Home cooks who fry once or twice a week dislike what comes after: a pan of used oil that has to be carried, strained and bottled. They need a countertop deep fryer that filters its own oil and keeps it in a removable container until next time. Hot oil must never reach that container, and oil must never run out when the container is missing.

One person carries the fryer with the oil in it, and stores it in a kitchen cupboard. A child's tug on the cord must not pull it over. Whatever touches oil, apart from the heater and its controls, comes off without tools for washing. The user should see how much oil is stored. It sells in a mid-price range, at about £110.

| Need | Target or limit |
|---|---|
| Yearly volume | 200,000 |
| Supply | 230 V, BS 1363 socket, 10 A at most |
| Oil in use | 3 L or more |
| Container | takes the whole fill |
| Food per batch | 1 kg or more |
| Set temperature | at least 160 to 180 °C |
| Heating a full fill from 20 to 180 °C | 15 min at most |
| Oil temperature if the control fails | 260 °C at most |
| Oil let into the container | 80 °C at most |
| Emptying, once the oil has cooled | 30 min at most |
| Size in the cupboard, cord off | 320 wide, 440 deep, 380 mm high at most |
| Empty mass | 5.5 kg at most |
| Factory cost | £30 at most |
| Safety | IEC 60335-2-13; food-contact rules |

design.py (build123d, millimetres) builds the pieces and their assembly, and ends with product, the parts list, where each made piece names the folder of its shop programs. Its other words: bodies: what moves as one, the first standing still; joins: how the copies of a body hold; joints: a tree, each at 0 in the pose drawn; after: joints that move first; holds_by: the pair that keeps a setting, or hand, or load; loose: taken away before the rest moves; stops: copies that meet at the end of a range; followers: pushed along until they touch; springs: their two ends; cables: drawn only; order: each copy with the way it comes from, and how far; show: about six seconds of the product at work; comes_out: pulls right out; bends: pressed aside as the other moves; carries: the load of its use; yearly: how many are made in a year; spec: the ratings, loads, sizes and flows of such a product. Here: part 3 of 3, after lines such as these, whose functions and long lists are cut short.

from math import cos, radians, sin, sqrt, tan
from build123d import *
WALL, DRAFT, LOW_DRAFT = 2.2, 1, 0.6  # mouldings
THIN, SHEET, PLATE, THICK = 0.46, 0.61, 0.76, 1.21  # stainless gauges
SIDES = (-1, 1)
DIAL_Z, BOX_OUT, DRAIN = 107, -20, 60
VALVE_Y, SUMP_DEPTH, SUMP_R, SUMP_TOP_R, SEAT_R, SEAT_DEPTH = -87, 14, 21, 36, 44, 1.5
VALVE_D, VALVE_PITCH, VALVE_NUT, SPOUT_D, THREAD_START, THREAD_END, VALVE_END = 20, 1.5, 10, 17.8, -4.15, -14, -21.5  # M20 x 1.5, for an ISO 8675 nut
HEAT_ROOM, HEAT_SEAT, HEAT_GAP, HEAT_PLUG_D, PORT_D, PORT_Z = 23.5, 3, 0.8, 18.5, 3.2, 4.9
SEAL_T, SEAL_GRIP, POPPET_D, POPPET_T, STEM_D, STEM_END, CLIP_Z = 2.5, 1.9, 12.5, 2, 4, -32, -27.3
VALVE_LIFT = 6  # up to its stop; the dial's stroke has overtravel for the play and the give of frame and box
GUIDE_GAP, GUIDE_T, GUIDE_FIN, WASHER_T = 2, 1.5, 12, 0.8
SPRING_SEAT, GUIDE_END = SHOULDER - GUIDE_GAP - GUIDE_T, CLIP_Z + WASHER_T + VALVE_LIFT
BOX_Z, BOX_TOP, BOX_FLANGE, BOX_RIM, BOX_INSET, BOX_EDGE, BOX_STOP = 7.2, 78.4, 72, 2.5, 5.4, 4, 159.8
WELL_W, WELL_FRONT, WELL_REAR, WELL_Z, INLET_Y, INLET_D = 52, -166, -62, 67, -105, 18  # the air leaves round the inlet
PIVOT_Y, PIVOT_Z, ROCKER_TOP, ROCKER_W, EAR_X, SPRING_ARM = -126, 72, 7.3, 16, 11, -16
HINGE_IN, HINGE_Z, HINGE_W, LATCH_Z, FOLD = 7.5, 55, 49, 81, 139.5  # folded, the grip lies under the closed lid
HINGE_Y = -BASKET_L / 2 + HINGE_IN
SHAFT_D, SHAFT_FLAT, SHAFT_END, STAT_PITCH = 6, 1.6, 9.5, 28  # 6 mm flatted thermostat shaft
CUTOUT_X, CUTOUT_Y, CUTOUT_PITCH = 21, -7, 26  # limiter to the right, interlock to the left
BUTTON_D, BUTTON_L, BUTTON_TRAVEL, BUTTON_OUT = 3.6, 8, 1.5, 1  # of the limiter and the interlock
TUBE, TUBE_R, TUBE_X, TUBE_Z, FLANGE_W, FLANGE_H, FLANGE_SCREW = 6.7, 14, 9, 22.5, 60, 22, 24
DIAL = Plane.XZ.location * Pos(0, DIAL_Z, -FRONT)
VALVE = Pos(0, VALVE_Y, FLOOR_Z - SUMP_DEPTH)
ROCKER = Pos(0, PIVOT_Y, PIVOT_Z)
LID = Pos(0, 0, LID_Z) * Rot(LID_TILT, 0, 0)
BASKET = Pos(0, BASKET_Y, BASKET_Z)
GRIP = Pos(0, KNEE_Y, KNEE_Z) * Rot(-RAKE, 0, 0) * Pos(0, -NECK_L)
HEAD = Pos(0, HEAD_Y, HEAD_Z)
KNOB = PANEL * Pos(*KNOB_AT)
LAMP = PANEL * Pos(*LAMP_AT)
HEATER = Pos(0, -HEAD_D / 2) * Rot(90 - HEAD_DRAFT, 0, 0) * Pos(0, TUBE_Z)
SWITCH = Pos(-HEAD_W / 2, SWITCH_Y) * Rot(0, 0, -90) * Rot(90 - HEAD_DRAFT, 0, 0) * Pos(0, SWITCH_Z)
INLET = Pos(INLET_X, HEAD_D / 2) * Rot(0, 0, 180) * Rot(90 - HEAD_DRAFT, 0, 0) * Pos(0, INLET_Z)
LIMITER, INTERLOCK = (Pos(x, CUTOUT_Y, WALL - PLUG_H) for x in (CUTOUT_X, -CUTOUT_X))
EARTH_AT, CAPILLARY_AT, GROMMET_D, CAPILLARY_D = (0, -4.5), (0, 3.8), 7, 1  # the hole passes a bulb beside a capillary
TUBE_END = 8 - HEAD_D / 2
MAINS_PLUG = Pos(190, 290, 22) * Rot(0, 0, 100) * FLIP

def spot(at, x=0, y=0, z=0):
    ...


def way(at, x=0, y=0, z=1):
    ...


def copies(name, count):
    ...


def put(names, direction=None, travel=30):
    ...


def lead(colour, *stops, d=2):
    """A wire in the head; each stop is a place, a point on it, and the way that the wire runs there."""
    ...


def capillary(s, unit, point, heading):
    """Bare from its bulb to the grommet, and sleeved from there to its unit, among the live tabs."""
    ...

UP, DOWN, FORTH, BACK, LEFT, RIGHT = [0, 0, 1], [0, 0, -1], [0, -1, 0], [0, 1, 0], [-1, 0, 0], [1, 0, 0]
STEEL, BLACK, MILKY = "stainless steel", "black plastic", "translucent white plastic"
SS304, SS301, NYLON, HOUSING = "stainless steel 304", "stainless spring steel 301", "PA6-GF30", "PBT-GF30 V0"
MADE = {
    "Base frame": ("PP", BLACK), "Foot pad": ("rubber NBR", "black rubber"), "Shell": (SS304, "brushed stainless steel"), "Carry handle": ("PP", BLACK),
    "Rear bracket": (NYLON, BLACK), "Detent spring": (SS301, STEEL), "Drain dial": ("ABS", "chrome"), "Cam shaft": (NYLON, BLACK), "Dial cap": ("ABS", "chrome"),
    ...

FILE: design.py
STANDARD = {
    "TAPPING 2.9x6.5": ["Detent screw", "Frame screw"], "TAPPING 2.9x9.5": ["Dial screw", "Grip screw", "Head screw"],
    "TAPPING 2.9x16": ["Lid handle screw"], "TAPPING 4.2x16": ["Handle screw"], "DIN137 M3": ["Lock washer"],
    "ISO7045 M3x6": ["Base screw", "Bracket screw", "Plate screw", "Earth screw", "Thermostat screw", "Switch screw"],
    "ISO4032 M3": ["Plate nut", "Earth nut"], "DIN6799 3.2": ["Valve clip"], "ISO2338 3x30": ["Rocker pin"],
    "ISO7089 M4": ["Spring washer"], "RIVET 3x1.2": ["Cam button"]}
THERMOSTAT, POWER_SWITCH = "capillary thermostat 150-190 C 250 V 16 A, capillary sleeved", "snap-in oval rocker switch 250 V 10 A"

CUT_OUT, MICROSWITCH = "capillary thermal cut-out 235 C with hand reset 250 V 16 A, capillary sleeved", "plunger microswitch 250 V 10 A, normally open, 0.5 N"
CORD_INLET, CONNECTOR = "breakaway mains inlet, 3 pole, 250 V 10 A", "breakaway connector with magnet, moulded on a 3 x 1 mm2 mains cord"
UNITS = {
    "Heating element": ("sheathed tubular heating element 230 V 1700 W with cold ends", SS304, STEEL, 210), "Thermostat": (THERMOSTAT, "steel", "zinc steel", 45),
    "Thermostat shaft": (THERMOSTAT, "steel", "zinc steel", 4),
    "Sensor bulb": ("stainless capillary bulb 5 x 70, supplied on the thermostat and the limiter", SS304, STEEL, 6),
    "Limiter": (CUT_OUT, "ceramic", "white plastic", 35), "Reset button": (CUT_OUT, "PBT-GF30 V0", "red plastic", 0.2),
    "Interlock switch": (MICROSWITCH, "PBT-GF30 V0", BLACK, 8), "Interlock plunger": (MICROSWITCH, "PBT-GF30 V0", "red plastic", 0.2),
    "Power switch": (POWER_SWITCH, "PA6 V0", BLACK, 3),
    "Switch rocker": (POWER_SWITCH, "PA6 V0", BLACK, 1), "Lamp": ("snap-in neon indicator lamp 230 V 0.3 W", "PC", "red plastic", 2),
    "Cord inlet": (CORD_INLET, "PBT-GF30 V0", BLACK, 12), "Inlet keeper": (CORD_INLET, "steel", "zinc steel", 0.8), "Cord magnet": (CONNECTOR, "magnet", "nickel", 1.1),
    "Cord connector": (CONNECTOR, "PVC", BLACK, 35), "Mains plug": ("earthed mains plug BS 1363 with a 10 A fuse, moulded on the cord", "PVC", BLACK, 45),
    "Bimetal disc": ("stainless bimetal snap disc 25.4 x 0.3, snaps over at 60 C and back at 40 C", SS304, STEEL, 1.2),
    "Valve nut": ("thin fine-pitch nut ISO 8675 M20 x 1.5", SS304, STEEL, 36),
    "Circlip": ("internal circlip DIN 472 26 x 1.2", SS301, STEEL, 1.5), "Weld nut": ("weld nut DIN 929 M3", SS304, STEEL, 0.8),
    "Grommet": ("slit silicone grommet for a 7 hole, two bores of 1", "silicone", "black rubber", 0.2),
    "Knob clip": ("barbed spring clip for a 6 mm D shaft", "spring steel", "zinc steel", 0.3),
    "Earth tag": ("ring terminal M3", "brass", "brass", 0.4), "Window glass": ("toughened glass pane 126 x 85 x 4", "glass", "clear", 105),
    "Filter mesh": ("woven stainless mesh disc 74, 0.25 mm openings", SS304, STEEL, 3), "Odour filter": ("knitted stainless mesh filter pad 152 x 87 x 5", SS304, STEEL, 25)}
pieces = {name: {"folder": name.lower().replace(" ", "_"), "material": material, "finish": finish} for name, (material, finish) in MADE.items()}
pieces |= {name: {"bought": size, "material": SS304, "finish": STEEL} for size, names in STANDARD.items() for name in names}
pieces |= {name: dict(zip(("bought", "material", "finish", "grams"), unit)) for name, unit in UNITS.items()}
for name in ("Detent spring", "Handle wire", "Valve clip", "Knob clip", "Bimetal disc", "Circlip", "Filter frame"):
    pieces[name]["flexible"] = True
pieces["Valve body"]["threads"] = [{"male": True, "d": VALVE_D, "pitch": VALVE_PITCH, "from": [0, 0, THREAD_END], "to": [0, 0, THREAD_START]}]
pieces["Valve nut"]["threads"] = [{"male": False, "d": VALVE_D, "pitch": VALVE_PITCH, "from": [0, 0, 0], "to": [0, 0, VALVE_NUT]}]
pieces["Thermostat"]["threads"] = [{"male": False, "d": 3, "pitch": 0.5, "from": [s * STAT_PITCH / 2, 0, -WALL], "to": [s * STAT_PITCH / 2, 0, -9]} for s in SIDES]
pieces["Weld nut"]["threads"] = [{"male": False, "d": 3, "pitch": 0.5, "from": [0, 0, -0.55], "to": [0, 0, 3]}]
for name in ("Limiter", "Interlock switch"):
    pieces[name]["threads"] = [{"male": False, "d": 3, "pitch": 0.5, "from": [s * CUTOUT_PITCH / 2, 0, 0], "to": [s * CUTOUT_PITCH / 2, 0, 6]} for s in SIDES]

BOX_SET = ["Oil box-1", "Box cover-1", "Box gasket-1", "Box badge-1", "Stopper-1", "Rocker pin-1", "Rocker spring-1"]
LID_SET = ["Lid-1", "Window frame-1", "Lid handle-1", "Window glass-1", "Glass gasket-1", "Odour filter-1", "Lid tray-1",
           *copies("Lid handle screw", 2), *copies("Frame screw", 2)]
HEAD_SET = ["Head housing-1", "Head base-1", *copies("Head screw", 2), "Heating element-1", "Element plate-1", *copies("Plate screw", 2), *copies("Plate nut", 2),
            "Earth screw-1", "Lock washer-1", "Earth tag-1", "Earth nut-1", "Grommet-1", "Bulb clamp-1", *copies("Sensor bulb", 2),
            "Thermostat-1", *copies("Thermostat screw", 2), "Limiter-1", "Reset button-1", "Interlock switch-1", *copies("Switch screw", 4),
            "Power switch-1", "Lamp-1", "Cord inlet-1", "Inlet keeper-1", "Cord connector-1", "Cord magnet-1"]

ELEMENT_TABS = [(Pos(), (s * TUBE_X, TUBE_END + 8, TUBE_Z), FORTH) for s in SIDES]
EARTH_TAG, THERMOSTAT_EARTH = (0, EARTH_AT[1] - 3.3, -10), (0, -8, -30)
OPENED, HEAT_SHUT = {"lid": 340}, HEAT_GAP + 0.2

product = {
    "name": "Deep fryer with oil filter and oil box",
    "yearly": 200000,
    "pieces": pieces,
    "bodies": {
        "frame": ["Base frame-1"], "dial": ["Drain dial-1", "Cam shaft-1", "Dial screw-1"], "box": BOX_SET, "rocker": ["Rocker-1", "Cam button-1", "Inlet plug-1"],
        "poppet": ["Poppet-1", "Valve seal-1", "Spring washer-1", "Valve clip-1"], "thermal plug": ["Thermal plug-1"], "lid": LID_SET,
        "basket": ["Basket-1", "Rim wire-1", *copies("Cradle wire", 2), "Basket hook-1", "Hinge plate-1"],
        "handle": ["Handle wire-1", "Upper grip-1", "Lower grip-1", *copies("Grip screw", 2)],
        "head": HEAD_SET,
        "knob": ["Knob-1", "Knob clip-1", "Thermostat shaft-1"], "switch": ["Switch rocker-1"], "plunger": ["Interlock plunger-1"]},
    "joins": [
        *[[pad, "Base frame-1", "press"] for pad in copies("Foot pad", 4)], ["Dial cap-1", "Base frame-1", "snap"], ["Box badge-1", "Box cover-1", "snap"],
        ["Rocker pin-1", "Box cover-1", "snap"], ["Inlet plug-1", "Rocker-1", "snap"], ["Valve seal-1", "Poppet-1", "snap"], ["Valve clip-1", "Poppet-1", "snap"],
        ["Circlip-1", "Valve body-1", "snap"], ["Box gasket-1", "Box cover-1", "press"],
        ["Valve guide-1", "Valve body-1", "press"],  # the fit only centres it; the spring holds it on its shoulder
        ["Box cover-1", "Oil box-1", "snap"], ["Stopper-1", "Box cover-1", "snap"], ["Bowl-1", "Shell-1", "rests"], ["Filter frame-1", "Valve body-1", "snap"],
        ["Cord magnet-1", "Inlet keeper-1", "magnet"],
        # resistance welds
        ["Filter mesh-1", "Filter frame-1", "weld"], ["Bulb clamp-1", "Heating element-1", "weld"], *[[nut, "Shell-1", "weld"] for nut in copies("Weld nut", 6)],
        *[[name, "Basket-1", "weld"] for name in ("Rim wire-1", *copies("Cradle wire", 2), "Basket hook-1", "Hinge plate-1")],
        ["Element plate-1", "Heating element-1", "weld"],  # TIG, round the end of each collar; by the heater's maker, before the tube's ends are sealed
        # the holes are drawn and punched as they are after crimping
        *[[bulb, "Bulb clamp-1", "crimp"] for bulb in copies("Sensor bulb", 2)],
        ["Knob clip-1", "Knob-1", "press"],  # held by barbs
        ["Knob clip-1", "Thermostat shaft-1", "clamp"], ["Grommet-1", "Element plate-1", "snap"],
        *[[name, "Head housing-1", "snap"] for name in ("Power switch-1", "Lamp-1", "Cord inlet-1")]],

    "joints": [
        {"name": "dial", "type": "hinge", "on": "frame", "moves": "dial", "at": spot(DIAL), "axis": BACK, "range": [BOX_OUT, DRAIN],
         "holds_by": ["Detent spring-1", "Cam shaft-1"]},
        {"name": "box", "type": "slide", "on": "frame", "moves": "box", "at": [0, 0, BOX_Z], "axis": FORTH, "range": [0, 365], "comes_out": True, "after": {"dial": BOX_OUT}},
        {"name": "rocker", "type": "hinge", "on": "box", "moves": "rocker", "at": spot(ROCKER), "axis": RIGHT, "range": [0, 16]},
        {"name": "valve", "type": "slide", "on": "frame", "moves": "poppet", "at": spot(VALVE), "axis": UP, "range": [0, VALVE_LIFT]},
        # heat moves it: shut above 60 C, whatever the dial says, and open again below 40 C
        {"name": "heat", "type": "slide", "on": "frame", "moves": "thermal plug", "at": spot(VALVE), "axis": DOWN, "range": [0, HEAT_SHUT], "holds_by": "load"},
        {"name": "lid", "type": "slide", "on": "frame", "moves": "lid", "at": spot(LID), "axis": UP, "range": [0, OPENED["lid"]], "loose": True},
        # to drip, the lifted basket is also moved forward onto the rim
        {"name": "basket", "type": "slide", "on": "frame", "moves": "basket", "at": spot(BASKET), "axis": UP, "range": [0, 140], "loose": True, "after": OPENED},
        {"name": "fold", "type": "hinge", "on": "basket", "moves": "handle", "at": spot(BASKET, 0, HINGE_Y, HINGE_Z), "axis": LEFT, "range": [0, FOLD], "after": OPENED,
         "holds_by": ["Handle wire-1", "Hinge plate-1"]},
        {"name": "head", "type": "slide", "on": "frame", "moves": "head", "at": spot(HEAD), "axis": UP, "range": [0, 135], "loose": True, "after": OPENED | {"basket": 140}},
        {"name": "knob", "type": "hinge", "on": "head", "moves": "knob", "at": spot(HEAD * KNOB), "axis": way(KNOB), "range": [-60, 40],
         "holds_by": ["Thermostat shaft-1", "Thermostat-1"]},
        {"name": "switch", "type": "hinge", "on": "head", "moves": "switch", "at": spot(HEAD * SWITCH, z=-1), "axis": way(SWITCH, 0, 1, 0), "range": [0, 16],
         "holds_by": ["Switch rocker-1", "Power switch-1"]},
        {"name": "interlock", "type": "slide", "on": "head", "moves": "plunger", "at": spot(HEAD * INTERLOCK), "axis": UP, "range": [-BUTTON_TRAVEL, 0]}],
    "stops": [{"joint": "dial", "at": at, "between": ["Cam shaft-1", "Base frame-1"]} for at in (BOX_OUT, DRAIN)] + [
        {"joint": "box", "at": 0, "between": ["Oil box-1", "Base frame-1"]}, {"joint": "rocker", "at": 0, "between": ["Inlet plug-1", "Box cover-1"]},
        {"joint": "valve", "at": 0, "between": ["Valve seal-1", "Valve body-1"]}, {"joint": "valve", "at": VALVE_LIFT, "between": ["Spring washer-1", "Valve guide-1"]},
        {"joint": "heat", "at": HEAT_SHUT, "between": ["Thermal plug-1", "Valve body-1"]}, {"joint": "fold", "at": 0, "between": ["Handle wire-1", "Hinge plate-1"]},
        {"joint": "fold", "at": FOLD, "between": ["Handle wire-1", "Basket-1"]}],
    "followers": [{"joint": "rocker", "between": ["Cam button-1", "Cam shaft-1"], "toward": -1}, {"joint": "valve", "between": ["Poppet-1", "Rocker-1"], "toward": -1},
                  {"joint": "interlock", "between": ["Interlock plunger-1", "Rear bracket-1"], "toward": -1}],
    "bends": [["Detent spring-1", "Cam shaft-1"], ["Handle wire-1", "Hinge plate-1"], ["Bimetal disc-1", "Thermal plug-1"]],
    "springs": [
        {"copy": "Valve spring-1", "from": ["frame", spot(VALVE, z=SPRING_SEAT)], "to": ["poppet", spot(VALVE, z=CLIP_Z + WASHER_T)]},
        {"copy": "Rocker spring-1", "from": ["box", [0, PIVOT_Y + SPRING_ARM, WELL_Z]], "to": ["rocker", spot(ROCKER, 0, SPRING_ARM, ROCKER_TOP - THICK)]}],
    "cables": [
        # live: inlet, switch, interlock, limiter, thermostat, element; then neutral; earth to element and thermostat; the lamp across the element
        # two plastic walls part the shell from all that is live, and the bowl touches only the earthed sheath
        lead("brown silicone", (INLET, (11, 0, -16), DOWN), (SWITCH, (-5, 0, -19), UP)),
        lead("brown silicone", (SWITCH, (5, 0, -19), DOWN), (INTERLOCK, (-8, 0, 24), DOWN)),
        lead("brown silicone", (INTERLOCK, (8, 0, 24), UP), (LIMITER, (-8, 0, 28), DOWN)),
        lead("brown silicone", (LIMITER, (8, 0, 28), UP), (KNOB, (10, 6, -30), UP)),
        lead("brown silicone", (KNOB, (-10, 6, -30), DOWN), ELEMENT_TABS[1]),
        lead("blue silicone", (INLET, (-11, 0, -16), DOWN), ELEMENT_TABS[0]),
        lead("green silicone", (INLET, (0, 0, -16), DOWN), (HEATER, EARTH_TAG, UP)),
        lead("green silicone", (HEATER, EARTH_TAG, DOWN), (KNOB, THERMOSTAT_EARTH, UP)),
        *[lead("white silicone", (LAMP, (3 * s, 0, -12), DOWN), (Pos(), (25 + 3 * s, 22, 20), LEFT), tab, d=1.2) for s, tab in zip(SIDES, ELEMENT_TABS)],
        # the capillaries hold liquid and carry no current
        *capillary(1, KNOB, (-18, -8, -16), RIGHT), *capillary(-1, LIMITER, (0, -6, 20), DOWN),
        {"d": 7, "finish": "black rubber", "through": [["head", spot(HEAD * INLET, z=38), BACK], ["frame", [10, 245, 265], RIGHT], ["frame", [70, 262, 130], DOWN],
                                                       ["frame", spot(MAINS_PLUG, 0, -36, 11), way(MAINS_PLUG, 0, 1, 0)]]}],
    "order": [
        put("Base frame-1"), put(copies("Foot pad", 4), DOWN), put("Detent spring-1", UP, 60), put("Detent screw-1", UP),
        {"group": "shell", "steps": [put("Shell-1"), put(["Weld nut-1", "Weld nut-2"], UP, 180),
                                     {"put": ["Weld nut-3", "Weld nut-4"], "path": [[0, 0, 5], [0, -20, 0], [0, 0, -20]]},
                                     {"put": ["Weld nut-5", "Weld nut-6"], "path": [[0, 0, -5], [0, -20, 0], [0, 0, 30]]},
                                     put("Carry handle-1", LEFT), put("Carry handle-2", RIGHT),
                                     put(["Handle screw-1", "Handle screw-2"], RIGHT), put(["Handle screw-3", "Handle screw-4"], LEFT)]},
        put("@shell", UP, 140), put(copies("Base screw", 4), DOWN),
        put("Drain dial-1", UP, 60), put("Cam shaft-1", BACK, 40), put("Dial screw-1", FORTH), put("Dial cap-1", FORTH),
        put("Rear bracket-1", UP, 60), put(copies("Bracket screw", 2), UP),
        {"group": "bowl", "steps": [
            put("Bowl-1"), put("Valve gasket-1", UP, 160), put("Valve body-1", UP, 180), put("Valve guard-1", DOWN), put("Valve nut-1", DOWN, 40),
            {"group": "poppet", "steps": [put("Poppet-1"), put("Valve seal-1", DOWN, 50)]}, put("@poppet", UP, 190),
            put("Valve guide-1", DOWN, 40), put("Valve spring-1", DOWN, 40), put("Spring washer-1", DOWN), put("Valve clip-1", FORTH, 20),
            {"group": "thermal plug", "steps": [put("Bimetal disc-1"), put("Thermal plug-1", DOWN)]}, put("@thermal plug", UP, 160), put("Circlip-1", UP, 160)]},
        put("@bowl", UP, 190),
        {"group": "filter", "steps": [put("Filter frame-1"), put("Filter mesh-1", UP)]}, put("@filter", UP, 150),
        {"group": "box", "steps": [
            put("Box cover-1"), put("Box badge-1", FORTH), put("Rocker spring-1", UP),
            {"group": "rocker", "steps": [put("Rocker-1"), put("Cam button-1", UP), put("Inlet plug-1", DOWN), put("Rocker pin-1", RIGHT, 40)]},
            put("@rocker", UP),  # the button is riveted in place
            put("Stopper-1", UP), put("Box gasket-1", DOWN), put("Oil box-1", DOWN)]},
        put("@box", FORTH, 375),
        {"group": "head", "steps": [
            put("Head housing-1"),
            {"group": "heater", "steps": [
                put("Element plate-1"), put("Heating element-1", FORTH), put("Bulb clamp-1", DOWN),
                put("Earth tag-1", way(HEATER, z=-1)), put("Earth screw-1", way(HEATER, z=-1)), put("Lock washer-1", way(HEATER), 8), put("Earth nut-1", way(HEATER), 10)]},
            put("@heater", way(HEATER)), put(copies("Plate screw", 2), way(HEATER)), put(copies("Plate nut", 2), way(HEATER, z=-1), 10),
            {"put": ["Thermostat-1", "Thermostat shaft-1"], "path": [way(KNOB, z=-14), [0, 0, -60]]}, put(copies("Thermostat screw", 2), way(KNOB)),
            {"group": "knob", "steps": [put("Knob-1"), put("Knob clip-1", way(KNOB, z=-1), 15)]}, put("@knob", way(KNOB)),
            put(["Power switch-1", "Switch rocker-1"], way(SWITCH)), put("Lamp-1", way(LAMP)), put(["Cord inlet-1", "Inlet keeper-1"], way(INLET)),
            {"group": "foot", "steps": [put("Head base-1"), put(["Limiter-1", "Reset button-1"], UP, 70), put(["Interlock switch-1", "Interlock plunger-1"], UP, 70),
                                        put(copies("Switch screw", 4), DOWN)]},
            # the bulbs, on the capillaries of thermostat and limiter, are fed out through the plate one by one; then the grommet closes its hole
            {"put": copies("Sensor bulb", 2), "path": [[0, 46, 0], [0, 0, 20]]}, put("Grommet-1", way(HEATER), 8),
            put("@foot", DOWN, 50), put(copies("Head screw", 2), DOWN, 50)]},
        put("@head", UP, 150),
        {"group": "basket", "steps": [
            put("Basket-1"), put("Rim wire-1", UP), put(copies("Cradle wire", 2), DOWN, 90), put("Basket hook-1", FORTH), put("Hinge plate-1", UP, 90),
            {"group": "handle", "steps": [put("Handle wire-1"), put("Upper grip-1", way(GRIP)), put("Lower grip-1", way(GRIP, z=-1)),
                                          put(copies("Grip screw", 2), way(GRIP, z=-1))]},
            put("@handle", UP, 60)]},  # its legs are squeezed together and spring out into the ears
        put("@basket", UP, 150),
        {"group": "lid", "steps": [
            put("Lid-1"), put("Window frame-1", way(LID)), put("Window glass-1", way(LID, z=-1), 40), put("Glass gasket-1", way(LID, z=-1), 40),
            put("Odour filter-1", way(LID, z=-1), 40), put("Lid tray-1", way(LID, z=-1), 40), put(copies("Frame screw", 2), way(LID, z=-1)),
            put("Lid handle-1", way(LID)), put(copies("Lid handle screw", 2), way(LID, z=-1))]},
        put("@lid", UP, 100), put(["Cord connector-1", "Cord magnet-1"], way(INLET)), put("Mains plug-1", UP)],
    "show": [
        {"move": {"switch": 16, "knob": -50}, "seconds": 0.7}, {"light": True, "seconds": 0.5}, {"move": {"lid": 200, "heat": HEAT_SHUT}, "seconds": 0.8},
        {"move": {"basket": 95}, "seconds": 0.7}, {"move": {"basket": 0}, "seconds": 0.6}, {"move": {"lid": 0, "switch": 0}, "seconds": 0.7},
        {"move": {"dial": DRAIN}, "seconds": 0.6}, {"move": {"heat": 0}, "seconds": 0.3}, {"move": {"dial": BOX_OUT}, "seconds": 0.7},
        {"move": {"box": 200}, "seconds": 1}],
    "carries": [{"on": ["Basket-1"], "newtons": 12}, {"on": ["Bowl-1"], "newtons": 32}],
    "spec": {
        "volts": 230, "watts": 1700, "hot": {"Heating element-1": 230},
        "flows": [{"of": "cooking oil", "bar": 0.01, "in": spot(VALVE, 0, SUMP_R, PORT_Z), "out": spot(VALVE, 6, 0, VALVE_END + 1),
                   "open": {"dial": DRAIN, "heat": 0}, "shut": shut} for shut in ({"dial": 0, "heat": 0}, {"dial": DRAIN, "heat": HEAT_SHUT})],
        "loads": [{"joint": "dial", "newton_metres": 2}, *[{"on": handle, "newtons": 45, "way": UP} for handle in copies("Carry handle", 2)]],
        "work": [{"drive": "dial", "by": "finger", "out": "valve", "travel": 3}]},
}
